Hand-over after the visit to a maker of coating and load-lock machines

They need an active wide range vacuum gauge: one head, electronics included, that follows a chamber from atmosphere to high vacuum. Today they fit two gauges and two cables per chamber, and an electronics fault means venting.

What they asked for:
- Reading from 1,000 mbar to 1e-9 mbar without switching by the user, at 5 to 60 °C. The port may see 6 bar absolute during purging.
- KF25 port to ISO 2861. Their clamp stands up to 11 mm above the flange face and must stay reachable.
- At most 120 mm above the flange face, inside an 85 mm circle, because ports sit close together. At most 900 g, since it often hangs sideways.
- One cable with an RJ45 plug (IEC 60603-7) carries 24 V in and the signal out.
- The electronics come off by hand while the sensing end stays on the chamber under vacuum. The pull should be 15 to 50 N. The head must go back only one way, and nobody may touch a live high voltage.
- Their technicians clean the sensing end on site with ordinary hand tools.
- Two settings, atmosphere and trip level, made with a pen and safe from a stray hand.
- IP40 with the cable in.
- No plastic or zinc in contact with process gas; rubber seals are accepted.

We expect 5,000 a year. Works cost should stay under 280 euros, so costly bought-in vacuum parts need a good reason.

Our factory is an instrument maker, strong in turning and glass sealing. Its moulding tools open straight, with no sliding cores. Final assembly is two people at a bench, so nothing should need three hands.

The designer's answer:

**Twelve decades need two sensors**

No single simple sensor covers 1,000 to 1e-9 mbar. A heated wire (Pirani) works from atmosphere down to roughly 1e-3 mbar. Below that I need ionisation. A hot cathode would do it, but its filament burns out if the chamber is vented while it is lit. I choose an inverted magnetron: a cold discharge round a central anode, in a magnetic field.

The load cases are modest. At 6 bar absolute the inside is 0.5 MPa above the room. Handling, dirt and heat matter more.

**In line, because the circle is tight**

The two cells could stand side by side. A 23.8 mm cathode and an 8 mm Pirani cell already need 31.8 mm before any wall, and the magnets round them would grow too. In line, with the Pirani behind the magnetron, both stay within the outline of a tube 29.8 mm outside, which has a 24 mm bore for the magnetron. Gas reaches the Pirani through ports in the cathode plates and a 1.5 mm passage.

The magnets stay with the removable head. The part left on the chamber then holds no magnets or circuit boards, which makes it easier to clean.

**Magnets set the diameter and the mass**

Two samarium-cobalt rings, 57.5 x 39 x 17 mm, sit between 2 mm mild steel poles. They weigh 200 g each, over half the gauge. Ferrite has about 0.38 of the remanence, so equal flux needs some 2.6 times the ring area. That makes rings of 79 mm and 616 g a pair: the head would pass both 85 mm and 900 g. I estimate 0.17 T in the cell, still to be measured.

An aluminium guide sleeve centres the rings. It is 33.8 mm long against 34 mm of magnet, so the clamping load goes through the magnets.

**A discharge cell that comes apart**

The body tube is 316L, turned from one bar. A stamped 304 plate, a thin 304 cathode tube and a second plate slide in from the flange end, held by a standard circlip. Welding them in would save the clip, but then nobody could clean them.

The anode is a 2.5 mm rod on the axis. It passes a 6 mm hole in the rear plate with 1.75 mm all round. A small tungsten striker glows just behind the ports and supplies the first electrons.

A 304 header closes the far end on an O-ring. The 1.5 mm cord lies in a 1.15 mm seat, a squeeze of 23% fixed by metal contact. Pressure over the 18.8 mm seat pushes with 0.5 x 278 = 139 N, or about 35 N on each of four M2 screws. Their uneven spacing lets the header fit one way only.

**Glass where five ceramic feedthroughs would go**

Five pins need insulated vacuum seals. Bought ceramic feedthroughs would mean five dear parts with a weld each. The cost aim rules them out, and this factory can fuse glass. Four pins get short beads of lead glass, gripped by the stainless steel round them as it cools. The earth pin is simply brazed.

The anode needs a longer surface against leakage, so its bead is a hollow thimble, of the same glass so that the header needs one firing. The header's shrinkage could crack it. It sits in a thin eyelet of 52% nickel-iron, brazed over its lowest 1 mm, with 0.4 mm of free space all round above that. The nickel-iron shrinks about as the glass does; Kovar would shrink less and strain the thimble's joints, at its foot and at its tip.

The Pirani cell is a welded steel tube and cap. A moulded PPS housing presses it on a rubber gasket and insulates the pins, but holds no vacuum, so no plastic meets process gas.

**Off by hand, on one way only**

Five of the six pins stand off the axis, so a bayonet or thread can't turn once they have entered their sockets. A set screw needs a tool. That leaves a straight push with a snap.

A sprung wire in the head rides over a 30.8 mm ridge on the tube and closes on a 20° flank, which draws an aluminium collar against a square shoulder. The pull is 2 x side force / (1/tan(20° + friction angle) − friction). Clean dry steel often reaches a friction of 0.5, and a bare wire pressing with 13 N a side would then need 58 N. The wire therefore has a bonded molybdenum disulphide coat, with a friction of about 0.05 to 0.2. Below 0.14, 13 N a side would let go under 15 N, so the wire is bent to press with about 18 N on the ridge. That gives 15.5 N at a friction of 0.05 and 25 N at 0.2.

Keys in both poles run in a groove along the tube. The lower one engages with about 47 mm still to travel; the first pin reaches its socket in the last 8 mm. On pulling, the Pirani posts leave their contact waists after 2.2 mm, the anode after 2.7 mm and the earth after 3.8 mm. The thermistor's post therefore opens before the anode's contact, and the blocking circuit, still to be designed, must cut the high voltage as soon as the thermistor drops out.

**Boards and covers**

The power board stands 18 mm above the pole plate, the control board 15 mm above that. The voltage multiplier and the high voltage resistors are potted inside a small moulded frame.

A turned metal cover would be a heavy machining job at 5,000 a year. Two PC-ABS cups and a trim ring are moulded instead, all drawn straight from their tools. Four raised flutes give grip.

The upper cup rests on two bosses and leaves a 0.5 mm seam over the trim ring, so it never has to land on the bosses and the ring at once. Its screws hide under the label. The switch buttons end 0.3 mm below the label in 4.1 mm holes: a pen reaches them, while a flat palm rests on the label.

**What each process asks**

Turned parts are built from plain steps and cones. Plates and poles are stamped, so their holes stay wider than the sheet is thick. The guide sleeve is sawn from an extrusion and keeps one outside section. Pins and spring are made from wire. The magnets, fasteners, circlip, O-ring, RJ45 socket, switches, contacts, filaments and thermistor are bought.

**Built as a stack**

Brazing, then glass sealing and welding come first. The cathode parts enter the tube from below; O-ring, header and Pirani group go on top under four screws.

The head is stacked upwards on a keyed mandrel: collar, lower cup, spring, pole washer, sleeve, magnets, pole plate. Four M2 tie rods and nuts clamp it. A jig lowers the magnets, because they pull harder than a steady hand. Trim ring, boards, upper cup and label follow from above, and the head is pushed onto the tube.

**Check against the brief**

- *Range, 5 to 60 °C:* to be tested. The discharge gives only a few nA at 1e-9 mbar. Over a thimble of soda-lime glass I estimate a leakage of 0.2 nA at 25 °C and 6 nA at 60 °C, which would mask the lowest readings when hot. Lead glass shrinks alike and insulates over a hundred times better, which leaves less than 6 / 100 = 0.06 nA at 60 °C. Its fusing has still to be tried. Gas from the FKM seals can also raise the lowest readings, by an amount to be worked out. Changing sensors without the user is a task for the circuits, which the model lacks.
- *6 bar absolute:* 35 N a screw is small beside a preload of about 0.2 / (0.2 x 0.002) = 500 N. The screws clamp through PPS, though, which creeps; the preload left after heat has to be worked out. The glass joints are to be tested, the anode's first, after heat cycles.
- *KF25 and clamp:* met; the collar starts 13 mm above the flange face.
- *Height and circle:* met, 106 mm without the cable and 74 mm over the flutes.
- *Mass:* met, about 775 g.
- *RJ45 cable:* the socket is met; supply and signal are to be tested. Stray field at the power board, an estimated 50 mT, can saturate ferrite, so the converter coil, not in the model yet, needs an iron powder core.
- *Off under vacuum:* met; every vacuum joint stays with the tube.
- *Pull of 15 to 50 N:* to be tested; the sum gives 15.5 to 25 N while the spring's coat is sound, with little to spare at the low end. The coat has to last: above a friction of about 0.4 the pull exceeds 50 N, and bare dry steel at 0.5 would need 81 N.
- *One way only:* met by the keys. The lower one leaves 13.6 + 15.5 = 29.1 mm across its bore, too little for the tube's 29.6 mm nose unless it finds the groove.
- *No live contact:* to be tested with the blocking circuit. It must also cut the high voltage whenever the Pirani reads above 1 mbar or fails, since the flange end opens with the head on.
- *Cleaning on site:* met; circlip pliers and a screwdriver open the tube.
- *Pen settings:* a pen works them; whether a hard-pressed fingertip can too is to be tested. If so, the buttons must be shorter.
- *IP40:* to be tested; the seam is 0.5 mm and the gap round each button 0.3 mm.
- *Process gas:* met. The braze is pure copper, which has no zinc and stands the glass firing that follows; otherwise the gas meets only steel, nickel-iron, tungsten, glass and FKM.
- *5,000 a year:* the processes suit it. Mandrel and jig hold the stack, so no step needs a third hand; whether two people keep pace is to be timed.
- *280 euros:* not costed. The magnets are the main risk.

**Before release**

The model that follows shows the boards without their circuits. The blocking circuit is still to be designed; that holds up the release, and so do the costing and every open point above, with these three tests first:

1. Fuse sample thimbles and measure their leakage at 60 °C.
2. Measure the pull on a degreased tube, with the spring's coat new and after a lifetime of pulls.
3. Try the blocking circuit with the tube open, and with the head pulled off while its cable is live: the anode's contact must be dead before a finger can reach it.

design.py (build123d, millimetres) builds the pieces and their assembly, and ends with product, the parts list, where each made piece names the folder of its shop programs. Its other words: bodies: what moves as one, the first standing still; joins: how the copies of a body hold; joints: a tree, each at 0 in the pose drawn; holds_by: the pair that keeps a setting, or hand, or load; flexible: thin and springy; stops: copies that meet at the end of a range; order: each copy with the way it comes from, and how far; show: about six seconds of the product at work; comes_out: pulls right out; tube: a soft hose that may be pinched shut; bends: pressed aside as the other moves; in_place: wound, tied or threaded where it sits; yearly: how many are made in a year; spec: the ratings, loads, sizes and flows of such a product. Part 1 of 2:

FILE: design.py
"""Active wide range vacuum gauge: a Pirani and an inverted magnetron in one KF25 tube, under a pull-off housing."""

import math
from functools import cache

from build123d import *


# Body tube. Heights named _Z count from the flange face.
KF_D, KF_RIM, KF_TAPER, KF_RECESS_D, KF_RECESS = 40, 3, 15, 26.2, 2.5  # KF25, ISO 2861
NECK_D, NECK_Z = 28, 13.5
LAND_D, LAND_Z, STOP_Z = 32, 16, 17  # the collar stops on its square shoulder
RIDGE_D, RIDGE_FLAT, HOLD_ANGLE, RAMP_ANGLE = 30.8, 0.5, 20, 12  # both flanks lie flat enough to slide when degreased
BODY_D, BODY_Z = 29.8, 68
NOSE_D, NOSE_Z, NOSE_FACE_D, NOSE_LEAD = 29.6, 62.5, 27.8, 2.5  # spreads the spring; its face stops the key until it finds its groove
BORE_D, STEP_Z, THROAT_D, THROAT_Z, STRIKER_ROOM_D = 24, 53, 15, 60, 22  # 26 cm3 inside
CLIP_GROOVE_D, CLIP_GROOVE, CLIP_Z, CLIP_T = 25.2, 1.3, 4.5, 1.2  # DIN 472, 24 x 1.2
ORING_D, CORD, SEAT_D, SEAT = 15, 1.5, 18.8, 1.15  # squeezed 23% to a metal stop
KEYWAY_W, KEYWAY_R, KEY_PLAY = 4, 13.4, 0.2
BOLT_CIRCLE, BOLT_ANGLES = 22.4, (40, 140, 225, 315)  # uneven, so that the head screws on one way only
TAP_DEPTH, DRILL_DEPTH = 4.8, 5.6
M2, M2_CORE, M2_CLEAR, M3, M3_CLEAR = 2, 1.6, 2.2, 3, 3.2
BREAK, LEAD_IN = 0.3, 0.6  # edge chamfers

# Magnetron cell
CATHODE_D, CATHODE_T, CATHODE_HOLE, END_PLAY = 23.8, 0.5, 6, 0.2
PORT_R, PORT_D, PORTS = 5.2, 2.2, 8  # let gas in at one end and the striker's electrons at the other
CATHODE_Z = CLIP_Z + CLIP_T + CATHODE_T
CATHODE_L = STEP_Z - END_PLAY - CATHODE_T - CATHODE_Z
HEADER_D, HEADER_T, SPIGOT_D, SPIGOT = 26.8, 2, 14.9, 2
HEADER_Z = BODY_Z + HEADER_T
BEAD_D, BEAD_L, FUSE_GAP = 2, HEADER_T + SPIGOT, 0.05
ANODE_BEAD_D, ANODE_BEAD_BORE, ANODE_BEAD_L, ANODE_SEAL = 4, 2.6, 7.2, 2
EYELET_D, EYELET_BORE, EYELET_L, EYELET_SEAL = 4.5, ANODE_BEAD_D + 2 * FUSE_GAP, 3.8, 1.5
EYELET_LAP, RELIEF_D = 1, 5.3  # above its brazed lap the eyelet stands free of the header
PIN_D, PIN_R, STRIKER_ANGLE, EARTH_ANGLE = 1, 5.4, 210, 265
PIN_FOOT_Z, STRIKER_COIL_D = STEP_Z + 1.5, 0.4  # the striker glows just behind the ports, in 0.09 T
ANODE_D, ANODE_Z, ANODE_L, ANODE_SOCKET, ANODE_STEM_D, VENT_D = 2.5, 20, 45, 5, 1.5, 1
PIN_TIP_Z, ANODE_TIP_Z, POST_TIP_Z = 94, 83.7, 92.4  # on pulling, the posts part first, then the anode, and the earth last

# Pirani cell
PIRANI_Y, PIRANI_D, PIRANI_BORE, PIRANI_L = 7.8, 8, 6.6, 10.5
FOOT_D, FOOT_BORE, GLAND, FLANGE_D, FLANGE_T = 5, 4.2, 1.5, 9.4, 1
PASSAGE_Y, PASSAGE_D = 6, 1.5
GASKET_D, GASKET_BORE, GASKET_T = 9.7, 7.3, 2  # squeezed 25% when the foot stands on the header; fills 83% of its gland
SKIRT, LAP, LAP_D = 3, 0.5, 7.3  # the thin skirt keeps the heat of the weld from the glass
CAP_Z = HEADER_Z + PIRANI_L - LAP + SKIRT
CAP_FLAT_R, CAP_FLAT_H = 3.4, 2.5
POST_R, POST_ANGLES = 1.9, (210, 330, 90)  # filament, common, thermistor
POST_FOOT_Z, HOOK_Z, HOOK_R, HOOK_L = CAP_Z - SKIRT - 1, 73.6, 1.5, 2.6
FILAMENT_D, THERMISTOR_D, THERMISTOR_LEAD = 0.2, 1.2, 0.25

# Pirani housing
PLATE_T, POCKET, POCKET_D, WASHER_D, WASHER_T = 3, 1.2, 4.9, 4.5, 0.3
TOWER_D, TOWER_Z, TOWER_PLAY, SLOT_W = 11, 92.5, 0.4, 3
SLEEVE_D, SLEEVE_Z, SLEEVE_BORE = 3.6, 88, 1.8
ARROW_X, ARROW_R = 9.8, 2.5
PIN_DRAFT = 0.5

# Cups and trim ring
HEIGHT, CUP_D, CUP_Z, BASE_H, BAND_T, WALL, DRAFT = 106, 65, 14, 37, 1.5, 2, 1
BAND_Z = CUP_Z + BASE_H
BAND_R, SEAM = 0.5, 0.5  # the upper cup seats on its bosses alone; the open seam over the band takes up the stack's scatter
COVER_Z = BAND_Z + BAND_T + SEAM
COVER_H = HEIGHT - COVER_Z
FLUTE_RISE, FLUTE_ANGLE = 4.5, 21
BASE_FORM = dict(height=BASE_H, taper=1.5, flute=28, edge=6)
COVER_FORM = dict(height=COVER_H, taper=2.5, flute=43, edge=5)
LIP_T, LIP_H, LIP_PLAY = 1.2, 2, 0.2
RECESS_W, RECESS_Y, RECESS, LEDGE_T = 29.5, -13.7, 9.5, 1.5
WINDOW_W, WINDOW_L, WINDOW_Y, LATCH_W, LATCH_L = 12.4, 8.4, -15, 7.6, 12
LABEL_D, LABEL_FRONT, LABEL_BACK, LABEL_T = 49, -9.8, 20.3, 0.25
BUTTONS, BUTTON_HOLE = [(9.8, 4.7), (19, 4.7)], 4.1
WELL_D, ROOT_R = 6.2, 0.5

# Collar, locking spring and magnets
COLLAR_D, COLLAR_MOUTH, COLLAR_BORE, COLLAR_Z, COLLAR_T, TIE_CIRCLE = 41, 32.4, 31.1, 13, 5, 36.5
MARK_X, MARK_R, MARK_DEPTH = 18.6, 2.9, 0.3
MARK_CORNER = 0.75  # the cutter's radius
FLOOR_T, SPRING_ROOM, SPRING_POCKET = 2.5, 1.5, 1.6
WIRE_D, SPRING_BEND_R, SPRING_GAP, BITE = 1.5, 10, 9, 0.4  # each side presses with 13 N seated and 18 N on the ridge, as it stands 1 mm further in when free; lets go at 15 to 25 N
WASHER_Z = COLLAR_Z + COLLAR_T + FLOOR_T
SPRING_Z = WASHER_Z - SPRING_POCKET + WIRE_D / 2
SPRING_R = RIDGE_D / 2 - BITE + WIRE_D / 2
POLE_D, POLE_BORE, POLE_T, MAGNET_BORE, MAGNET_T = 57.5, 30, 2, 39, 17  # rings ground to order, north on south: 0.17 T in the cell
MOUTH_D, MOUTH_L = RIDGE_D + KEY_PLAY, 3  # pole washer and guide sleeve clear the ridge
GUIDE_D, GUIDE_L, GUIDE_RIB, GUIDE_PLAY = 33, 2 * MAGNET_T - 0.2, 1.4, 0.15
POLE_Z = WASHER_Z + POLE_T + 2 * MAGNET_T
TIE_L, TIE_Z = 50, COLLAR_Z + 0.5

# Electronics
COLUMN_PLACES, PILLAR_D, PILLAR_L, STANDOFF_L = ((20.5, -11), (20.5, 191), (23.5, 90)), 4.2, 20, 15
STANDOFF_AF, STUD_L, M3_PITCH = 5.5, 6, 0.5
BOARD_T, POWER_D, CONTROL_D, CONTROL_FRONT, BOARD_PLAY = 1.6, 57, 55, -10, 0.4
POWER_Z = POLE_Z + PILLAR_L
CONTROL_Z = POWER_Z + BOARD_T + STANDOFF_L
JACK_Y, JACK_W, JACK_L, JACK_H = -19, 15.5, 16.5, 16.5  # OST PJ012
JACK_PIN_Y, JACK_PITCH, JACK_PIN_HOLE, JACK_PEGS, JACK_PEG_HOLE = JACK_Y + 4.6, 1.27, 0.9, 11.43, 3.45
JACK_PEG_Y = JACK_PIN_Y - 5 * JACK_PITCH
JACK_MOUTH_Y, JACK_DEPTH, JACK_CONTACT_PITCH = WINDOW_Y - 0.2, 13, 1.02
LINK_HOLE, SWITCH_HOLE, TAIL = 1, 1.1, 3
LINK_AT, LINK_PITCH, LINK_ROWS, LINK_SOCKET_H, LINK_SLOT = (-12.5, -2.5), 2.54, 4, 8.5, 0.9
SWITCH_LEGS, SWITCH_BODY, SWITCH_H, BUTTON_D, BUTTON_TRAVEL = (6.5, 4.5), 3.5, 11, 3.5, 0.25
CONTACT_D, CONTACT_L, CONTACT_HOLE = 2, 6, 2.1
FRAME_H, FRAME_T, POTTING_H = 3, 1, 2.7
FRAME = [(2.2, -9.7), (18, -11.5), (15.8, 1), (21.5, 1), (21.5, 17.5), (16.5, 22.5), (6, 22.5), (2, 18.8), (2, 14.2), (6.2, 11.2), (6.2, 4.6), (2.2, 1.6)]
POTTED = {  # room with its solder: the place and angle of each part
    (4.1, 1.8, 1.4): dict(C5=((5.8, 17.2), 0), C6=((8.8, 13.2), 270), C7=((17.3, 16.8), 270), C8=((17.3, 9.2), 270)),
    (3.9, 1.8, 1.7): dict(D4=((13, 19), 0), D5=((13, 15.5), 180), D6=((13, 11), 0), D7=((13, 7.8), 180)),
    (7.2, 3.4, 1.3): dict(R7=((11.8, 4), 0), R10=((7.6, 0), 0)),
    (5.9, 2.7, 1.3): dict(R11=((7, -4.5), 0), R5=((12.6, -7.7), 0)),
}
PULL_OFF = PIN_TIP_Z - COLLAR_Z + 2

UP = (Align.CENTER, Align.CENTER, Align.MIN)
DOWN = (Align.CENTER, Align.CENTER, Align.MAX)


def tan(angle):
    return math.tan(math.radians(angle))


def polar(radius, angle):
    return radius * math.cos(math.radians(angle)), radius * math.sin(math.radians(angle))


DIAGONALS = (45, 135, 225, 315)
BOLTS = [polar(BOLT_CIRCLE / 2, a) for a in BOLT_ANGLES]
TIES = [polar(TIE_CIRCLE / 2, a) for a in DIAGONALS]
COLUMNS = [polar(*place) for place in COLUMN_PLACES]
WELLS = COLUMNS[:2]
STRIKER_AT, EARTH_AT = polar(PIN_R, STRIKER_ANGLE), polar(PIN_R, EARTH_ANGLE)
CAP_HOLES = [polar(POST_R, a) for a in POST_ANGLES]
POSTS = [(x, PIRANI_Y + y) for x, y in CAP_HOLES]
JACK_PINS = [((k - 3.5) * JACK_PITCH, JACK_PIN_Y + k % 2 * 2 * JACK_PITCH) for k in range(8)]
LINK_WAYS = [(x, (k - 1.5) * LINK_PITCH) for x in (0, -LINK_PITCH) for k in range(LINK_ROWS)]
KF_BACK_Z = KF_RIM + (KF_D - NECK_D) / 2 * tan(KF_TAPER)
RIDGE_Z = SPRING_Z + WIRE_D / 2 * tan(HOLD_ANGLE / 2) + BITE / tan(HOLD_ANGLE)  # the wire bears on the flank below and keeps the collar on its stop
RIDGE_H = (RIDGE_D - BODY_D) / 2
BARREL = [(LAND_D, STOP_Z), (BODY_D, STOP_Z), (BODY_D, RIDGE_Z - RIDGE_H / tan(HOLD_ANGLE)), (RIDGE_D, RIDGE_Z), (RIDGE_D, RIDGE_Z + RIDGE_FLAT),
          (BODY_D, RIDGE_Z + RIDGE_FLAT + RIDGE_H / tan(RAMP_ANGLE)), (BODY_D, NOSE_Z), (NOSE_D, BODY_Z - NOSE_LEAD), (NOSE_FACE_D, BODY_Z)]
ANODE_BEAD_Z = BODY_Z - SPIGOT + EYELET_L - EYELET_SEAL
ANODE_SEAL_Z = ANODE_BEAD_Z + ANODE_BEAD_L
ANODE_PIN_Z = ANODE_Z + ANODE_L - ANODE_SOCKET


def turned(*points):
    """A solid of revolution from its (radius, z) outline."""
    with BuildPart() as solid:
        with BuildSketch(Plane.XZ):
            with BuildLine():
                Polyline(*points, close=True)
            make_face()
        revolve(axis=Axis.Z)
    return solid.part


def ring(outside, bore, length):
    with BuildPart() as solid:
        with BuildSketch():
            Circle(outside / 2)
            Circle(bore / 2, mode=Mode.SUBTRACT)
        extrude(amount=length)
    return solid.part


def rod(d, length):
    with BuildPart() as solid:
        Cylinder(d / 2, length, align=UP)
    return solid.part


def pointed(length, d=PIN_D):
    """Wire with pointed ends, which finds its contact."""
    with BuildPart() as pin:
        Cylinder(d / 2, length, align=UP)
        chamfer(pin.edges().filter_by(GeomType.CIRCLE), BREAK + (d - PIN_D) / 2)
    return pin.part


# ---- Sensor tube


def make_body_tube():
    land, bore, groove = LAND_D / 2, BORE_D / 2, CLIP_GROOVE_D / 2
    flange = [(KF_D / 2 - BREAK, 0), (KF_D / 2, BREAK), (KF_D / 2, KF_RIM), (NECK_D / 2, KF_BACK_Z), (NECK_D / 2, NECK_Z), (land, LAND_Z)]
    barrel = [(d / 2, z) for d, z in BARREL]
    seat = [(SEAT_D / 2, BODY_Z), (SEAT_D / 2, BODY_Z - SEAT), (THROAT_D / 2, BODY_Z - SEAT), (THROAT_D / 2, THROAT_Z)]
    striker_room = [(STRIKER_ROOM_D / 2, THROAT_Z), (STRIKER_ROOM_D / 2, STEP_Z)]
    cell = [(bore, STEP_Z), (bore, CLIP_Z + CLIP_GROOVE), (groove, CLIP_Z + CLIP_GROOVE), (groove, CLIP_Z), (bore, CLIP_Z)]
    recess = [(bore, KF_RECESS), (KF_RECESS_D / 2, KF_RECESS), (KF_RECESS_D / 2, 0)]
    with BuildPart() as body:
        add(turned(*flange, *barrel, *seat, *striker_room, *cell, *recess))
        with BuildSketch(Plane.YZ.offset(KEYWAY_R)):  # alignment groove
            SlotCenterPoint((0, BODY_Z), (0, WASHER_Z), KEYWAY_W)
        extrude(amount=land - KEYWAY_R + 1, mode=Mode.SUBTRACT)
        with Locations((0, 0, BODY_Z)), Locations(*BOLTS):
            Hole(M2 / 2, TAP_DEPTH)
            Hole(M2_CORE / 2, DRILL_DEPTH)
    return body.part


def make_cathode_plate():
    with BuildPart() as plate:
        add(ring(CATHODE_D, CATHODE_HOLE, CATHODE_T))
        with PolarLocations(PORT_R, PORTS):
            Hole(PORT_D / 2)
    return plate.part


def make_cathode_tube():
    return ring(CATHODE_D, CATHODE_D - 2 * CATHODE_T, CATHODE_L)


HEADER_HOLES = [((0, 0), EYELET_D + 2 * FUSE_GAP), (STRIKER_AT, BEAD_D + FUSE_GAP), (EARTH_AT, PIN_D + FUSE_GAP),
                ((0, PASSAGE_Y), PASSAGE_D), *[(at, M2_CLEAR) for at in BOLTS]]


def make_anode_header():
    with BuildPart() as header:
        Cylinder(HEADER_D / 2, HEADER_T, align=UP)
        Cylinder(SPIGOT_D / 2, SPIGOT, align=DOWN)
        chamfer(header.edges().group_by(Axis.Z)[0], BREAK)
        for at, d in HEADER_HOLES:
            with Locations(at):
                Hole(d / 2)
        with Locations((0, 0, HEADER_T)):
            Hole(RELIEF_D / 2, BEAD_L - EYELET_LAP)
    return header.part


def make_anode_eyelet():
    return ring(EYELET_D, EYELET_BORE, EYELET_L)


def make_anode_bead():
    """A glass thimble, sealed to the eyelet at its foot and to the pin at its tip only: leakage must run along the thin wall, which sputter can't reach."""
    with BuildPart() as bead:
        add(ring(ANODE_BEAD_D, ANODE_STEM_D + FUSE_GAP, ANODE_BEAD_L))
        Cylinder(ANODE_BEAD_BORE / 2, ANODE_BEAD_L - ANODE_SEAL, align=UP, mode=Mode.SUBTRACT)
        fillet([level.sort_by(SortBy.RADIUS)[-1] for level in bead.edges().filter_by(GeomType.CIRCLE).group_by(Axis.Z)[1:]], ROOT_R)
    return bead.part


def make_pin_bead():
    return ring(BEAD_D, PIN_D + FUSE_GAP, BEAD_L)


def make_anode_pin():
    with BuildPart() as pin:
        add(pointed(ANODE_TIP_Z - ANODE_PIN_Z))
        add(pointed(ANODE_SEAL_Z - ANODE_PIN_Z + (ANODE_STEM_D - PIN_D) / 2, ANODE_STEM_D))  # carries the rod through the glass
    return pin.part


def make_anode_rod():
    with BuildPart() as anode:
        Cylinder(ANODE_D / 2, ANODE_L, align=UP)
        chamfer(anode.edges().filter_by(GeomType.CIRCLE), BREAK)
        with Locations((0, 0, ANODE_L)):
            Hole((ANODE_STEM_D + FUSE_GAP) / 2, ANODE_SOCKET)
        with Locations(Plane.YZ), Locations((0, ANODE_L - ANODE_SOCKET)):  # vents the socket
            Hole(VENT_D / 2)
    return anode.part


def make_header_pin():
    return pointed(PIN_TIP_Z - PIN_FOOT_Z)


def make_gasket():
    return ring(GASKET_D, GASKET_BORE, GASKET_T)


def make_pirani_tube():
    with BuildPart() as tube:
        Cylinder(FOOT_D / 2, GLAND, align=UP)
        with Locations((0, 0, GLAND)):
            Cylinder(FLANGE_D / 2, FLANGE_T, align=UP)
            Cylinder(PIRANI_D / 2, PIRANI_L - GLAND, align=UP)
        with Locations((0, 0, PIRANI_L)):
            Hole((LAP_D + FUSE_GAP) / 2, LAP)
            Hole(PIRANI_BORE / 2, PIRANI_L - GLAND - FLANGE_T)
            Hole(FOOT_BORE / 2)
    return tube.part


def make_pirani_cap():
    with BuildPart() as cap:
        Cylinder(PIRANI_D / 2, BEAD_L, align=UP)
        Cylinder(PIRANI_D / 2, SKIRT - LAP, align=DOWN)
        Cylinder(LAP_D / 2, SKIRT, align=DOWN)
        Cylinder(PIRANI_BORE / 2, SKIRT, align=DOWN, mode=Mode.SUBTRACT)
        with Locations(*CAP_HOLES):
            Hole((BEAD_D + FUSE_GAP) / 2)
        with Locations((0, -CAP_FLAT_R, BEAD_L)):  # keys the posts to their contacts
            Box(PIRANI_D, PIRANI_D, CAP_FLAT_H, align=(Align.CENTER, Align.MAX, Align.MAX), mode=Mode.SUBTRACT)
    return cap.part


def make_short_post():
    return pointed(POST_TIP_Z - POST_FOOT_Z)


def make_hooked_post():
    with BuildPart() as post:
        with BuildLine(Plane.XZ):
            FilletPolyline((0, POST_TIP_Z - HOOK_Z), (0, 0), (HOOK_L, 0), radius=HOOK_R)
        with BuildSketch(Plane.XY.offset(POST_TIP_Z - HOOK_Z)):
            Circle(PIN_D / 2)
        sweep()
        chamfer(post.faces().filter_by(GeomType.PLANE).edges(), BREAK)
    return post.part


def pirani_housing_outside():
    tower_h = TOWER_Z - HEADER_Z
    with BuildPart() as outside:
        with BuildSketch():
            Circle(HEADER_D / 2)
        extrude(amount=PLATE_T - LEAD_IN, taper=DRAFT)
        extrude(outside.faces().sort_by(Axis.Z)[-1], LEAD_IN, taper=45)  # slips past the keys
        with BuildSketch(Plane.XY.offset(PLATE_T)):
            with Locations(*[Location(polar(BOLT_CIRCLE / 2 + 2, a), a) for a in BOLT_ANGLES]):  # screw pockets
                SlotCenterToCenter(4, POCKET_D)
        extrude(amount=-POCKET, mode=Mode.SUBTRACT)
        with BuildSketch(Plane.XY.offset(PLATE_T)), Locations((ARROW_X, 0)):  # points at the alignment groove
            RegularPolygon(ARROW_R, 3)
        extrude(amount=-MARK_DEPTH, mode=Mode.SUBTRACT)
        with BuildSketch():
            with Locations((0, PIRANI_Y)):
                Circle(TOWER_D / 2)
        extrude(amount=tower_h - LEAD_IN, taper=PIN_DRAFT)
        extrude(outside.faces().sort_by(Axis.Z)[-1], LEAD_IN, taper=45)  # finds its hole in the power board
        with BuildSketch():
            with Locations(STRIKER_AT, EARTH_AT):
                Circle(SLEEVE_D / 2)
        extrude(amount=SLEEVE_Z - HEADER_Z, taper=PIN_DRAFT)
        with BuildSketch(Plane.XY.offset(tower_h)):  # mouth for the Pirani contacts
            with Locations((0, PIRANI_Y)):
                Circle(PIRANI_D / 2)
        extrude(amount=CAP_Z + BEAD_L + TOWER_PLAY - TOWER_Z, taper=DRAFT, mode=Mode.SUBTRACT)
        with Locations((0, PIRANI_Y, tower_h)):
            Box(TOWER_D, SLOT_W, POCKET, align=DOWN, mode=Mode.SUBTRACT)
    return outside.part


def pirani_housing_room():
    depth = CAP_Z + BEAD_L + TOWER_PLAY - HEADER_Z
    with BuildPart() as room:
        with BuildSketch():
            with Locations((0, PIRANI_Y)):
                Circle(PIRANI_D / 2 + FUSE_GAP + depth * tan(PIN_DRAFT))
        extrude(amount=depth, taper=PIN_DRAFT)
        with Locations((0, PIRANI_Y - CAP_FLAT_R - FUSE_GAP, depth)):  # key for the cap's flat
            Box(PIRANI_D, PIRANI_D, CAP_FLAT_H, align=(Align.CENTER, Align.MAX, Align.MAX), mode=Mode.SUBTRACT)
        with Locations((0, PIRANI_Y)):  # the gasket's gland; its roof holds the Pirani tube down by the flange
            Cylinder(FLANGE_D / 2 + FUSE_GAP, GLAND + FLANGE_T, align=UP)
        with BuildSketch():
            with Locations(STRIKER_AT, EARTH_AT):
                Circle(SLEEVE_BORE / 2)
        extrude(amount=SLEEVE_Z - HEADER_Z, taper=PIN_DRAFT)
        Cylinder(ANODE_BEAD_D / 2 + KEY_PLAY, PLATE_T, align=UP)
        with Locations(*BOLTS):
            Cylinder(M2_CLEAR / 2, PLATE_T - POCKET, align=UP)
    return room.part


def make_pirani_housing():
    with BuildPart() as housing:
        add(pirani_housing_outside())
        add(pirani_housing_room(), mode=Mode.SUBTRACT)
    return housing.part


# ---- Housing. Both cups are built from their rim, along +z.


def fluted(radius, along=0):
    """A circle with four raised flutes on the diagonals; along runs from 0 at the band to 1 at their tips."""
    fade = max(1 - along**2, 0)
    rise, half = FLUTE_RISE * fade**1.2, FLUTE_ANGLE * (0.4 + 0.6 * fade)
    points = [polar(radius + rise * math.cos(min(abs(a % 90 - 45) / half, 1) * math.pi / 2) ** 2, a) for a in range(0, 360, 5)]
    return Face(Wire([Edge.make_spline(points, periodic=True, parameters=list(range(len(points) + 1)))])).rotate(Axis.Z, 90)


@cache
def cup_form(height, taper, flute, edge, inset=0):
    levels = [(height - inset) * k / 12 for k in range(13)]
    with BuildPart() as form:
        loft([Pos(Z=z) * fluted(CUP_D / 2 - inset - z * tan(taper), z / flute) for z in levels])
        fillet(form.edges().group_by(Axis.Z)[-1], edge - inset)
    return form.part


COLLAR_SEAT = COLLAR_Z + COLLAR_T - CUP_Z


def magnet_housing_outside():
    with BuildPart() as outside:
        add(cup_form(**BASE_FORM))
        with BuildSketch(Plane.XY.offset(BASE_H)):
            Circle(COLLAR_D / 2 + LIP_PLAY)
        extrude(amount=-COLLAR_SEAT, taper=DRAFT, mode=Mode.SUBTRACT)
        with BuildSketch(Plane.XY.offset(BASE_H - COLLAR_SEAT)):
            Circle(MOUTH_D / 2 + LIP_PLAY)
            with Locations(*TIES):
                Circle(M2_CLEAR / 2)
        extrude(amount=SPRING_POCKET - FLOOR_T, mode=Mode.SUBTRACT)
    return outside.part


def magnet_housing_room():
    with BuildPart() as room:
        add(cup_form(**BASE_FORM, inset=WALL))
        with BuildSketch(Plane.XY.offset(BASE_H)):  # raised floor under the magnets
            Circle(COLLAR_D / 2 + LIP_PLAY + WALL)
        extrude(amount=-COLLAR_SEAT - FLOOR_T, taper=DRAFT, mode=Mode.SUBTRACT)
        fillet(room.edges(Select.LAST).filter_by(GeomType.CIRCLE), ROOT_R)
        with BuildSketch(Plane.XY.offset(BAND_Z - WASHER_Z)):  # pocket for the spring, notches for the tie rods
            side = 2 * (SPRING_R + SPRING_ROOM)
            RectangleRounded(side, side, SPRING_BEND_R + SPRING_ROOM, rotation=45)
            with PolarLocations(TIE_CIRCLE / 2 - 1, 4, 45):
                SlotCenterToCenter(2, M2_CLEAR)
        extrude(amount=SPRING_POCKET)
    return room.part


def make_magnet_housing():
    with BuildPart() as cup:
        add(magnet_housing_outside())
        add(magnet_housing_room(), mode=Mode.SUBTRACT)
    return cup.part


def label_outline(margin=0):
    with BuildSketch() as outline:
        Circle(LABEL_D / 2 + margin)
        with Locations((0, (LABEL_FRONT + LABEL_BACK) / 2)):
            Rectangle(CUP_D, LABEL_BACK - LABEL_FRONT + 2 * margin, mode=Mode.INTERSECT)
        fillet(outline.vertices().filter_by(lambda v: abs(v.Y) > 1), 1)
    return outline.sketch


def socket_recess(wall=0, floor=0):
    with BuildPart() as recess:
        with BuildSketch(Plane.XY.offset(COVER_H - RECESS - floor)):
            with Locations((0, RECESS_Y + wall)):
                RectangleRounded(RECESS_W + 2 * wall, CUP_D / 2, 0.5 + wall, align=(Align.CENTER, Align.MAX))
        extrude(amount=RECESS + floor + 1, taper=-2 * DRAFT)
        fillet(recess.edges().group_by(Axis.Z)[0], 0.4 + floor)
    return recess.part


WELL_FLOOR = CONTROL_Z + BOARD_T + WALL - COVER_Z


def electronics_housing_outside():
    top = Plane.XY.offset(COVER_H)
    with BuildPart() as outside:
        add(cup_form(**COVER_FORM))
        add(socket_recess(), mode=Mode.SUBTRACT)
        with BuildSketch(top.offset(-RECESS)) as window:  # clears an RJ45 plug and its latch
            with Locations((0, WINDOW_Y)):
                Rectangle(WINDOW_W, WINDOW_L, align=(Align.CENTER, Align.MAX))
                Rectangle(LATCH_W, LATCH_L, align=(Align.CENTER, Align.MAX))
            fillet(window.vertices(), 0.5)
        extrude(amount=-LEDGE_T, mode=Mode.SUBTRACT)
        with BuildSketch(top):
            add(label_outline(margin=BREAK))
        extrude(amount=-LABEL_T, mode=Mode.SUBTRACT)
        with Locations(top), Locations(*BUTTONS):
            Hole(BUTTON_HOLE / 2, WALL)
        with Locations((0, 0, WELL_FLOOR)), Locations(*WELLS):  # screw wells under the label
            depth = COVER_H - WELL_FLOOR
            Cone(WELL_D / 2, WELL_D / 2 + depth * tan(DRAFT), depth, align=UP, mode=Mode.SUBTRACT)
            Hole(M3_CLEAR / 2, WALL)
    return outside.part


def electronics_housing_room():
    boss_r, boss_h = WELL_D / 2 + 0.6 * WALL, COVER_H - WELL_FLOOR + WALL
    with BuildPart() as room:
        add(cup_form(**COVER_FORM, inset=WALL))
        add(socket_recess(WALL, LEDGE_T), mode=Mode.SUBTRACT)
        with Locations((0, 0, WELL_FLOOR - WALL)), Locations(*WELLS):
            Cone(boss_r, boss_r + boss_h * tan(DRAFT), boss_h, align=UP, mode=Mode.SUBTRACT)
        fillet(room.edges(Select.LAST).filter_by(GeomType.CIRCLE).group_by(Axis.Z)[-1], ROOT_R)
    return room.part


def make_electronics_housing():
    with BuildPart() as cup:
        add(electronics_housing_outside())
        add(electronics_housing_room(), mode=Mode.SUBTRACT)
    return cup.part


LIP_R = CUP_D / 2 - WALL - LIP_PLAY


def trim_ring_outside():
    with BuildPart() as outside:
        extrude(fluted(CUP_D / 2), amount=BAND_T / 2, both=True)
        fillet(outside.faces().filter_by(Plane.XY).edges(), BAND_R)
        extrude(fluted(LIP_R), amount=BAND_T / 2 + LIP_H, both=True)  # the lips locate both cups
    return outside.part


def trim_ring_room():
    top = BAND_T / 2 + LIP_H
    with BuildPart() as room:
        loft([Pos(Z=z) * fluted(LIP_R - LIP_T + (top - z) * tan(DRAFT)) for z in (-top, top)])
    return room.part


def make_trim_ring():
    with BuildPart() as trim:
        add(trim_ring_outside())
        add(trim_ring_room(), mode=Mode.SUBTRACT)
    return trim.part


def make_label():
    with BuildPart() as label:
        with BuildSketch():
            add(label_outline())
            with Locations(*BUTTONS):
                Circle(BUTTON_HOLE / 2, mode=Mode.SUBTRACT)
        extrude(amount=LABEL_T)
    return label.part


def make_collar():
    with BuildPart() as collar:
        add(ring(COLLAR_D, COLLAR_BORE, COLLAR_T))
        Cylinder(COLLAR_MOUTH / 2, STOP_Z - COLLAR_Z, align=UP, mode=Mode.SUBTRACT)
        chamfer(collar.edges().group_by(Axis.Z)[0], BREAK)
        with Locations(*TIES):
            Hole(M2 / 2)
        with BuildSketch() as mark:  # shows where the key is
            with Locations((MARK_X, 0)):
                RegularPolygon(MARK_R, 3, rotation=180)
            fillet(mark.vertices(), MARK_CORNER)
        extrude(amount=MARK_DEPTH, mode=Mode.SUBTRACT)
    return collar.part


def make_locking_spring():
    """An open square of wire. Two opposite sides ride over the tube's ridge and close behind it."""
    r = SPRING_R
    half = [(r, SPRING_GAP / 2), (r, r), (-r, r)]
    with BuildPart() as spring:
        with BuildLine():
            FilletPolyline(*half, *[(x, -y) for x, y in reversed(half)], radius=SPRING_BEND_R)
        with BuildSketch(Plane((*half[0], 0), z_dir=(0, 1, 0))):
            Circle(WIRE_D / 2)
        sweep()
    return spring.part


def make_pole_washer(bore=MOUTH_D):
    with BuildPart() as washer:
        add(ring(POLE_D, bore, POLE_T))
        with Locations(*TIES):
            Hole(M2_CLEAR / 2)
        with BuildSketch():  # the key for the tube's alignment groove
            with Locations((KEYWAY_R + KEY_PLAY, 0)):
                RectangleRounded(KEYWAY_W, KEYWAY_W - 2 * KEY_PLAY, 0.5, align=(Align.MIN, Align.CENTER))
        extrude(amount=POLE_T)
    return washer.part


def make_pole_plate():
    with BuildPart() as plate:
        add(make_pole_washer(POLE_BORE))
        with Locations(*COLUMNS):
            Hole(PILLAR_D / 2)
    return plate.part


def guide_section():
    """Four pairs of ribs centre the magnets and lead the tie rods to their holes."""
    channel = M2 + 2 * GUIDE_PLAY
    with BuildSketch() as section:
        with PolarLocations(TIE_CIRCLE / 2, 4, 45), GridLocations(0, channel + GUIDE_RIB, 1, 2):
            Rectangle(MAGNET_BORE - GUIDE_D, GUIDE_RIB)
        Circle(GUIDE_D / 2)
        Circle(MAGNET_BORE / 2 - GUIDE_PLAY, mode=Mode.INTERSECT)
        fillet(section.vertices(), ROOT_R)
    return section.sketch


def make_guide_sleeve():
    with BuildPart() as sleeve:
        extrude(guide_section(), amount=GUIDE_L)
        Hole(POLE_BORE / 2)
        Cone(MOUTH_D / 2, POLE_BORE / 2, MOUTH_L, align=UP, mode=Mode.SUBTRACT)
    return sleeve.part


def power_board_outline():
    with BuildSketch() as outline:
        Circle(POWER_D / 2)
        with Locations((0, PIRANI_Y)):
            Circle(TOWER_D / 2 + BOARD_PLAY, mode=Mode.SUBTRACT)
        SlotCenterPoint((Vector(STRIKER_AT) + Vector(EARTH_AT)) / 2, EARTH_AT, SLEEVE_D + 2 * BOARD_PLAY, mode=Mode.SUBTRACT)
    return outline.sketch


def make_power_board():
    with BuildPart() as board:
        extrude(power_board_outline(), amount=BOARD_T)
        Hole(CONTACT_HOLE / 2)
        with Locations(*COLUMNS):
            Hole(M3_CLEAR / 2)
        with Locations(*JACK_PINS):
            Hole(JACK_PIN_HOLE / 2)
        with Locations((0, JACK_PEG_Y)), GridLocations(JACK_PEGS, 0, 2, 1):
            Hole(JACK_PEG_HOLE / 2)
        with Locations(LINK_AT), GridLocations(LINK_PITCH, LINK_PITCH, 2, LINK_ROWS):
            Hole(LINK_HOLE / 2)
    return board.part


def frame_form(inset=0, height=FRAME_H):
    with BuildPart() as form:
        with BuildSketch() as outline:
            Polygon(*FRAME, align=None)
            if inset:
                offset(amount=-inset, kind=Kind.INTERSECTION)
            fillet(outline.vertices(), FRAME_T)
        extrude(amount=height)
    return form.part


def make_potting_frame():
    with BuildPart() as frame:
        add(frame_form())
        add(frame_form(FRAME_T), mode=Mode.SUBTRACT)
    return frame.part


def make_potting():
    """Resin round the multiplier and the high voltage resistors."""
    with BuildPart() as potting:
        add(frame_form(FRAME_T, POTTING_H))
        for body, parts in POTTED.items():
            with Locations(*[Location(at, angle) for at, angle in parts.values()]):
                Box(*body, align=UP, mode=Mode.SUBTRACT)
    return potting.part


def control_board_outline():
    with BuildSketch() as outline:
        Circle(CONTROL_D / 2)
        with Locations((0, CONTROL_FRONT)):
            Rectangle(CUP_D, CUP_D, align=(Align.CENTER, Align.MAX), mode=Mode.SUBTRACT)
    return outline.sketch


def make_control_board():
    with BuildPart() as board:
        extrude(control_board_outline(), amount=BOARD_T)
        with Locations(*COLUMNS):
            Hole(M3_CLEAR / 2)
        with Locations(STRIKER_AT, EARTH_AT, *POSTS):
            Hole(CONTACT_HOLE / 2)
        with Locations(*BUTTONS), GridLocations(*reversed(SWITCH_LEGS), 2, 2):
            Hole(SWITCH_HOLE / 2)
        with Locations(LINK_AT), GridLocations(LINK_PITCH, LINK_PITCH, 2, LINK_ROWS):
            Hole(LINK_HOLE / 2)
    return board.part


# ---- Bought parts


def make_circlip():
    outer, lug_r = CLIP_GROOVE_D / 2, 10.2
    lugs = [polar(lug_r, -90 + a) for a in (-27, 27)]
    with BuildPart() as clip:
        with BuildSketch():
            Circle(outer)
            with Locations((0, -0.5)):
                Circle(outer - 2.1, mode=Mode.SUBTRACT)
            Rectangle(7, CLIP_GROOVE_D, align=(Align.CENTER, Align.MAX), mode=Mode.SUBTRACT)
            with Locations(*lugs):
                Circle(2)
                Circle(1, mode=Mode.SUBTRACT)
        extrude(amount=CLIP_T)
    return clip.part


def make_o_ring():
    with BuildPart() as seal:
        Torus((ORING_D + CORD) / 2, CORD / 2)
    return seal.part


def make_striker_filament():
    return rod(STRIKER_COIL_D, math.dist(STRIKER_AT, EARTH_AT))  # the coil's envelope


def make_pirani_filament():
    return rod(FILAMENT_D, POST_FOOT_Z + PIN_D - HOOK_Z + PIN_D / 2)  # the coil's envelope


def make_thermistor():
    """A bead on the Pirani cap; each lead is wound round a post."""
    with BuildPart() as bead:
        Cylinder(THERMISTOR_D / 2, THERMISTOR_D, align=UP)
        fillet(bead.edges().group_by(Axis.Z)[-1], BREAK)
        with BuildSketch(Plane.XY.offset(BREAK)):
            with Locations(*[Rot(Z=a) for a in POST_ANGLES[1:]]):
                Rectangle(POST_R, THERMISTOR_LEAD, align=(Align.MIN, Align.CENTER))
            with Locations(*CAP_HOLES[1:]):
                Circle(PIN_D / 2 + THERMISTOR_LEAD)
                Circle((PIN_D + FUSE_GAP) / 2, mode=Mode.SUBTRACT)
        extrude(amount=2 * THERMISTOR_LEAD)
    return bead.part


def make_magnet():
    with BuildPart() as magnet:
        add(ring(POLE_D, MAGNET_BORE, MAGNET_T))
        chamfer(magnet.edges().filter_by(GeomType.CIRCLE), BREAK)
    return magnet.part


def make_screw(d, length):
    """ISO 7045 pan head."""
    head_d, head_h = {M2: (4, 1.6), M3: (5.6, 2.4)}[d]
    with BuildPart() as screw:
        Cylinder(head_d / 2, head_h, align=UP)
        fillet(screw.edges().group_by(Axis.Z)[-1], head_h / 2)
        Cylinder(d / 2, length, align=DOWN)
        with BuildSketch(Plane.XY.offset(head_h)):
            Rectangle(d, d / 4)
            Rectangle(d / 4, d)
        extrude(amount=-head_h / 2, mode=Mode.SUBTRACT)
    return screw.part


def make_washer():
    return ring(WASHER_D, M2_CLEAR, WASHER_T)


def make_tie_rod():
    with BuildPart() as tie:
        Cylinder(M2 / 2, TIE_L, align=DOWN)
    return tie.part


def make_nut():
    with BuildPart() as nut:
        with BuildSketch():
            RegularPolygon(M2, 6, major_radius=False)
            Circle(M2 / 2, mode=Mode.SUBTRACT)
        extrude(amount=0.8 * M2)
        add(ring(1.8 * M2, M2, 1.1 * M2))  # crown with the nylon insert
    return nut.part


def make_pillar():
    return ring(PILLAR_D, M3, PILLAR_L)


def make_standoff():
    undercut = 1.5 * M3_PITCH
    with BuildPart() as standoff:
        Cylinder(0.59 * STANDOFF_AF, STANDOFF_L, align=UP)
        chamfer(standoff.edges().filter_by(GeomType.CIRCLE), 0.08 * STANDOFF_AF)
        with BuildSketch():
            RegularPolygon(STANDOFF_AF / 2, 6, major_radius=False, rotation=30)
        extrude(amount=STANDOFF_L, mode=Mode.INTERSECT)
        with Locations((0, 0, STANDOFF_L)):
            Hole(M3 / 2, STUD_L)
        Cylinder(M3 / 2 - 0.65 * M3_PITCH, undercut, align=DOWN)
        with Locations((0, 0, -undercut)):
            Cylinder(M3 / 2, STUD_L - undercut, align=DOWN)
        chamfer(standoff.edges().group_by(Axis.Z)[0], 0.6 * M3_PITCH)
    return standoff.part


def make_socket_body():
    """RJ45 jack, IEC 60603-7: 11.9 wide, with the two steps of the latch."""
    with BuildPart() as jack:
        Box(JACK_W, JACK_L, JACK_H, align=UP)
        with BuildSketch(Plane.XY.offset(JACK_H)):
            with Locations((0, JACK_MOUTH_Y - JACK_Y)):
                for width, length in ((11.9, 8), (6.2, 9.7), (4.1, 11.2)):
                    Rectangle(width, length, align=(Align.CENTER, Align.MAX))
        extrude(amount=-JACK_DEPTH, mode=Mode.SUBTRACT)
        with Locations((0, JACK_PEG_Y - JACK_Y)), GridLocations(JACK_PEGS, 0, 2, 1):
            Cylinder(1.6, TAIL, align=DOWN)
        with Locations((0, -JACK_Y)), Locations(*JACK_PINS):
            Cylinder(0.25, TAIL, align=DOWN)
    return jack.part


def make_socket_contact():
    with BuildPart() as contact:
        with BuildSketch(Plane.YZ):
            Polygon((0, 10), (-0.4, 10), (-3.4, 0), (-3, 0), align=None)
        extrude(amount=0.2, both=True)
    return contact.part


def make_link_header():
    with BuildPart() as header:
        Box(2 * LINK_PITCH, LINK_ROWS * LINK_PITCH, LINK_PITCH, align=DOWN)
        with Locations((0, 0, TAIL)), GridLocations(LINK_PITCH, LINK_PITCH, 2, LINK_ROWS):
            Box(0.64, 0.64, STANDOFF_L, align=DOWN)
    return header.part


def make_link_socket():
    with BuildPart() as socket:
        with Locations((-LINK_PITCH / 2, 0)):
            Box(5, LINK_ROWS * LINK_PITCH, LINK_SOCKET_H, align=UP)
        with BuildSketch(Plane.XY.offset(LINK_SOCKET_H)), Locations(*LINK_WAYS):
            Rectangle(LINK_SLOT, LINK_SLOT)
        extrude(amount=-6.5, mode=Mode.SUBTRACT)
        with BuildSketch(Plane.XY.offset(LINK_SOCKET_H)), Locations(*LINK_WAYS):
            Rectangle(1.5 * LINK_SLOT, 1.5 * LINK_SLOT)
        extrude(amount=-0.3 * LINK_SLOT, taper=45, mode=Mode.SUBTRACT)
    return socket.part


def make_link_contacts():
    with BuildPart() as contacts:
        with Locations(*LINK_WAYS):
            Box(0.25, 0.6, TAIL, align=DOWN)  # their springs grip the header's pins inside the strip
    return contacts.part


def make_contact():
    """A flanged socket for a 1 mm pin; its spring waist presses on the pin, and leads it in from either end."""
    shell, flange, mouth, waist = CONTACT_D / 2, CONTACT_D / 2 + 0.25, CONTACT_D / 2 - 0.1, PIN_D / 2 - 0.04
    return turned((mouth, -0.4), (flange, -0.4), (flange, 0), (shell, 0), (shell, CONTACT_L), (mouth, CONTACT_L), (waist, 0.75 * CONTACT_L), (mouth, 2))


def make_switch_body():
    with BuildPart() as switch:
        Box(6, 6, SWITCH_BODY, align=UP)
        with Locations((0, 0, SWITCH_BODY)):
            Hole(BUTTON_D / 2 + 0.1, 1.3)
        with Locations((0, 0, 1.3)):
            with GridLocations(0, SWITCH_LEGS[1], 1, 2):
                Box(SWITCH_LEGS[0], 0.7, 0.3, align=DOWN)
            with GridLocations(*SWITCH_LEGS, 2, 2):
                Box(0.3, 0.7, 4.8, align=DOWN)
    return switch.part


def make_switch_button():
    with BuildPart() as button:
        with Locations((0, 0, SWITCH_H)):
            Cylinder(BUTTON_D / 2, SWITCH_H - SWITCH_BODY + 0.8, align=DOWN)
        chamfer(button.edges().group_by(Axis.Z)[-1], 0.15)
    return button.part


def copies(name, last, first=1):
    return [f"{name}-{k}" for k in range(first, last + 1)]


def from_above(*names, travel=30):
    return {"put": list(names), "from": [0, 0, 1], "travel": travel}


def from_below(*names, travel=30):
    return {"put": list(names), "from": [0, 0, -1], "travel": travel}

SEALING_ALLOY = "nickel alloy 52"  # 52% nickel, the rest iron; shrinks about as the glass does
MADE = {
    "Body tube": ("stainless steel 316L", "stainless steel"),
    "Cathode plate": ("stainless steel 304", "stainless steel"),
    "Cathode tube": ("stainless steel 304", "stainless steel"),
    "Anode header": ("stainless steel 304", "stainless steel"),
    "Anode eyelet": (SEALING_ALLOY, "nickel"),
    "Anode bead": ("lead glass", "clear"),
    "Anode pin": (SEALING_ALLOY, "nickel"),
    "Anode rod": ("stainless steel 304", "stainless steel"),
    "Pin bead": ("lead glass", "clear"),
    "Header pin": (SEALING_ALLOY, "nickel"),
    "Gasket": ("rubber FKM", "black rubber"),
    "Pirani tube": ("stainless steel 304", "stainless steel"),
    "Pirani cap": ("stainless steel 304", "stainless steel"),
    "Hooked post": (SEALING_ALLOY, "nickel"),
    "Short post": (SEALING_ALLOY, "nickel"),
    "Pirani housing": ("PPS-GF40", "black plastic"),
    "Collar": ("aluminium 6061-T6", "black anodised aluminium"),
    "Locking spring": ("stainless spring steel 301", "stainless steel"),  # with a bonded molybdenum disulphide coat
    "Magnet housing": ("PC-ABS V0", "#565a61 plastic"),
    "Pole washer": ("steel DC01", "zinc steel"),
    "Pole plate": ("steel DC01", "zinc steel"),
    "Guide sleeve": ("aluminium 6063-T6", "black anodised aluminium"),
    "Power board": ("FR4", "green"),
    "Potting frame": ("PC-ABS V0", "black plastic"),
    "Potting": ("cast polyurethane", "black plastic"),
    "Control board": ("FR4", "green"),
    "Trim ring": ("PC-ABS V0", "#c8323c plastic"),
    "Electronics housing": ("PC-ABS V0", "#b9bab6 plastic"),
    "Label": ("PET", "#e4e4ea plastic"),
}
PIECES = {name: {"folder": name.lower().replace(" ", "_"), "material": material, "finish": finish} for name, (material, finish) in MADE.items()}
PIECES["Locking spring"]["flexible"] = True
JACK, SWITCH = "RJ45 jack 8P8C, vertical, through-hole", "tactile switch 6 x 6 x 11, through-hole, 1.6 N"
LINK = "pin header, female 2x4, 2.54 mm pitch, 8.5 mm high"
JACK_PARTS, LINK_PARTS = ["Socket body-1", *copies("Socket contact", 8)], ["Link socket-1", "Link contacts-1"]

if __name__ == "__main__":
    bead, pin, washer, magnet, contact = make_pin_bead(), make_header_pin(), make_washer(), make_magnet(), make_contact()
    pillar, standoff, switch, button = make_pillar(), make_standoff(), make_switch_body(), make_switch_button()
    header_screw, top_screw, board_screw = make_screw(M2, 8), make_screw(M3, 8), make_screw(M3, 6)
    tie, nut, jack_contact, cathode_plate, post = make_tie_rod(), make_nut(), make_socket_contact(), make_cathode_plate(), make_short_post()
    power_top, control_top, pocket_z = POWER_Z + BOARD_T, CONTROL_Z + BOARD_T, HEADER_Z + PLATE_T - POCKET
    striker = Plane((*STRIKER_AT, PIN_FOOT_Z - STRIKER_COIL_D / 2), z_dir=Vector(EARTH_AT) - Vector(STRIKER_AT))
    link = Location((LINK_AT[0] + LINK_PITCH / 2, LINK_AT[1], power_top))
    flipped = (180, 0, 0)
    assembly = Compound(children=[
        Location() * make_body_tube(),  # Body tube-1
        *[Location((0, 0, z)) * cathode_plate for z in (CATHODE_Z + CATHODE_L, CATHODE_Z - CATHODE_T)],  # Cathode plate
        Location((0, 0, CATHODE_Z)) * make_cathode_tube(),  # Cathode tube-1
        Location((0, 0, CLIP_Z)) * make_circlip(),  # Circlip-1
        Location((0, 0, BODY_Z - SEAT / 2)) * make_o_ring(),  # O-ring-1
        Location((0, 0, BODY_Z)) * make_anode_header(),  # Anode header-1
        Location((0, 0, BODY_Z - SPIGOT)) * make_anode_eyelet(),  # Anode eyelet-1
        Location((0, 0, ANODE_BEAD_Z)) * make_anode_bead(),  # Anode bead-1
        Location((0, 0, ANODE_PIN_Z)) * make_anode_pin(),  # Anode pin-1
        Location((0, 0, ANODE_Z)) * make_anode_rod(),  # Anode rod-1
        Location((*STRIKER_AT, BODY_Z - SPIGOT)) * bead,  # Pin bead-1
        *[Location((*at, PIN_FOOT_Z)) * pin for at in (STRIKER_AT, EARTH_AT)],  # Header pin
        Location(striker) * make_striker_filament(),  # Striker filament-1
        Location((0, PIRANI_Y, HEADER_Z)) * make_gasket(),  # Gasket-1
        Location((0, PIRANI_Y, HEADER_Z)) * make_pirani_tube(),  # Pirani tube-1
        Location((0, PIRANI_Y, CAP_Z)) * make_pirani_cap(),  # Pirani cap-1
        *[Location((*at, CAP_Z)) * bead for at in POSTS],  # Pin bead
        Location((*POSTS[0], HOOK_Z)) * make_hooked_post(),  # Hooked post-1
        *[Location((*at, POST_FOOT_Z)) * post for at in POSTS[1:]],  # Short post
        Location((POSTS[0][0] + HOOK_L + FILAMENT_D / 2, POSTS[0][1], HOOK_Z - PIN_D / 2)) * make_pirani_filament(),  # Pirani filament-1
        Location((0, PIRANI_Y, CAP_Z + BEAD_L)) * make_thermistor(),  # Thermistor-1
        Location((0, 0, HEADER_Z)) * make_pirani_housing(),  # Pirani housing-1
        *[Location((*at, pocket_z)) * washer for at in BOLTS],  # Washer
        *[Location((*at, pocket_z + WASHER_T)) * header_screw for at in BOLTS],  # Header screw
        Location((0, 0, COLLAR_Z)) * make_collar(),  # Collar-1
        Location((0, 0, SPRING_Z), (0, 0, 45)) * make_locking_spring(),  # Locking spring-1
        Location((0, 0, BAND_Z), flipped) * make_magnet_housing(),  # Magnet housing-1
        Location((0, 0, WASHER_Z)) * make_pole_washer(),  # Pole washer-1
        Location((0, 0, WASHER_Z + POLE_T)) * make_guide_sleeve(),  # Guide sleeve-1
        *[Location((0, 0, WASHER_Z + POLE_T + k * MAGNET_T)) * magnet for k in range(2)],  # Magnet
        Location((0, 0, POLE_Z)) * make_pole_plate(),  # Pole plate-1
        *[Location((*at, TIE_Z + TIE_L)) * tie for at in TIES],  # Tie rod
        *[Location((*at, POLE_Z + POLE_T)) * nut for at in TIES],  # Nut
        *[Location((*at, POLE_Z)) * pillar for at in COLUMNS],  # Pillar
        Location((0, 0, POWER_Z)) * make_power_board(),  # Power board-1
        Location((0, 0, POWER_Z)) * contact,  # Contact-1
        Location((0, 0, power_top)) * make_potting_frame(),  # Potting frame-1
        Location((0, 0, power_top)) * make_potting(),  # Potting-1
        Location((0, JACK_Y, power_top)) * make_socket_body(),  # Socket body-1
        *[Location(((k - 3.5) * JACK_CONTACT_PITCH, JACK_MOUTH_Y, power_top + JACK_H - JACK_DEPTH)) * jack_contact for k in range(8)],  # Socket contact
        link * make_link_socket(),  # Link socket-1
        link * make_link_contacts(),  # Link contacts-1
        *[Location((*at, power_top)) * standoff for at in COLUMNS],  # Standoff
        Location((0, 0, CONTROL_Z)) * make_control_board(),  # Control board-1
        *[Location((*at, control_top), flipped) * contact for at in (STRIKER_AT, EARTH_AT, *POSTS)],  # Contact
        Location((*LINK_AT, CONTROL_Z)) * make_link_header(),  # Link header-1
        *[Location((*at, control_top), (0, 0, 90)) * switch for at in BUTTONS],  # Switch body
        *[Location((*at, control_top), (0, 0, 90)) * button for at in BUTTONS],  # Switch button
        Location((*COLUMNS[2], control_top)) * board_screw,  # Board screw-1
        Location((0, 0, BAND_Z + BAND_T / 2)) * make_trim_ring(),  # Trim ring-1
        Location((0, 0, COVER_Z)) * make_electronics_housing(),  # Electronics housing-1
        *[Location((*at, control_top + WALL)) * top_screw for at in WELLS],  # Top screw
        Location((0, 0, HEIGHT - LABEL_T)) * make_label(),  # Label-1
    ])

product = {
    "name": "Active wide range vacuum gauge",
    "yearly": 5000,
    "pieces": {
        **PIECES,
        "Circlip": {"bought": "bore circlip DIN 472 24 x 1.2, groove 25.2 x 1.3, stainless", "material": "stainless spring steel 301", "finish": "stainless steel", "grams": 1.4, "flexible": True},
        "O-ring": {"bought": f"ORING {ORING_D}x{CORD}", "material": "rubber FKM"},
        "Striker filament": {"bought": "coiled tungsten lamp filament 12 V 0.6 W", "material": "tungsten", "finish": "steel", "grams": 0.001},
        "Pirani filament": {"bought": "coiled tungsten sensor filament, 60 mm of 0.01 mm wire, 42 ohms", "material": "tungsten", "finish": "steel", "grams": 0.001},
        "Thermistor": {"bought": "NTC bead thermistor 10k with wire leads", "material": "copper", "finish": "black plastic", "grams": 0.01},
        "Washer": {"bought": "small washer ISO 7092 M2, 2.2 x 4.5 x 0.3, stainless", "material": "stainless steel 304", "finish": "stainless steel", "grams": 0.03},
        "Header screw": {"bought": "ISO7045 M2x8", "finish": "stainless steel"},  # 0.2 N m
        "Tie rod": {"bought": f"ROD M2x{TIE_L}", "finish": "stainless steel"},
        "Nut": {"bought": "ISO10511 M2", "finish": "stainless steel"},  # 0.1 N m over the drag of its insert
        "Top screw": {"bought": "ISO7045 M3x8"},  # 0.15 N m; bought with a nylon locking patch
        "Board screw": {"bought": "ISO7045 M3x6"},
        "Magnet": {"bought": f"ring magnet {POLE_D} x {MAGNET_BORE} x {MAGNET_T}, magnetised along, samarium-cobalt", "material": "magnet SmCo", "finish": "nickel", "grams": 200},
        "Pillar": {"bought": f"STANDOFF M3x{PILLAR_L}"},
        "Standoff": {"bought": "male-female hexagon standoff M3 x 15 + 6, 5.5 across flats, brass", "material": "brass", "finish": "brass", "grams": 3.3,
                     "threads": [{"male": True, "d": M3, "pitch": M3_PITCH, "from": [0, 0, -1.5 * M3_PITCH], "to": [0, 0, -STUD_L]},
                                 {"male": False, "d": M3, "pitch": M3_PITCH, "from": [0, 0, STANDOFF_L], "to": [0, 0, STANDOFF_L - STUD_L]}]},
        "Contact": {"bought": "spring contact socket for a 1 mm pin, solder mount", "material": "beryllium copper", "finish": "gold", "grams": 0.06},
        "Socket body": {"bought": JACK, "material": "PBT-GF30 V0", "finish": "black plastic", "grams": 3},  # its solder tails are the ends of the contacts
        "Socket contact": {"bought": JACK, "material": "phosphor bronze", "finish": "gold", "grams": 0.014},
        "Link socket": {"bought": LINK, "material": "PBT-GF30 V0", "finish": "black plastic", "grams": 0.3},
        "Link contacts": {"bought": LINK, "material": "phosphor bronze", "finish": "gold", "grams": 0.04},
        "Link header": {"bought": "stacking pin header 2x4, 2.54 mm pitch, pins 15 long", "material": "PBT-GF30 V0", "finish": "black plastic", "grams": 0.6},  # brass pins
        "Switch body": {"bought": SWITCH, "material": "pa6", "finish": "black plastic", "grams": 0.25},
        "Switch button": {"bought": SWITCH, "material": "pom", "finish": "#86977f plastic", "grams": 0.1},
    },
    "bodies": {
        "tube": ["Body tube-1"],
        "housing": ["Collar-1", "Locking spring-1", "Magnet housing-1", "Pole washer-1", "Guide sleeve-1", *copies("Magnet", 2), "Pole plate-1", *copies("Tie rod", 4), *copies("Nut", 4),
                    *copies("Pillar", 3), "Power board-1", "Potting frame-1", "Potting-1", *copies("Contact", 6), *JACK_PARTS, *LINK_PARTS, *copies("Standoff", 3), "Control board-1",
                    "Link header-1", *copies("Switch body", 2), "Board screw-1", "Trim ring-1", "Electronics housing-1", *copies("Top screw", 2), "Label-1"],
        "atmosphere button": ["Switch button-1"],
        "trip button": ["Switch button-2"],
    },
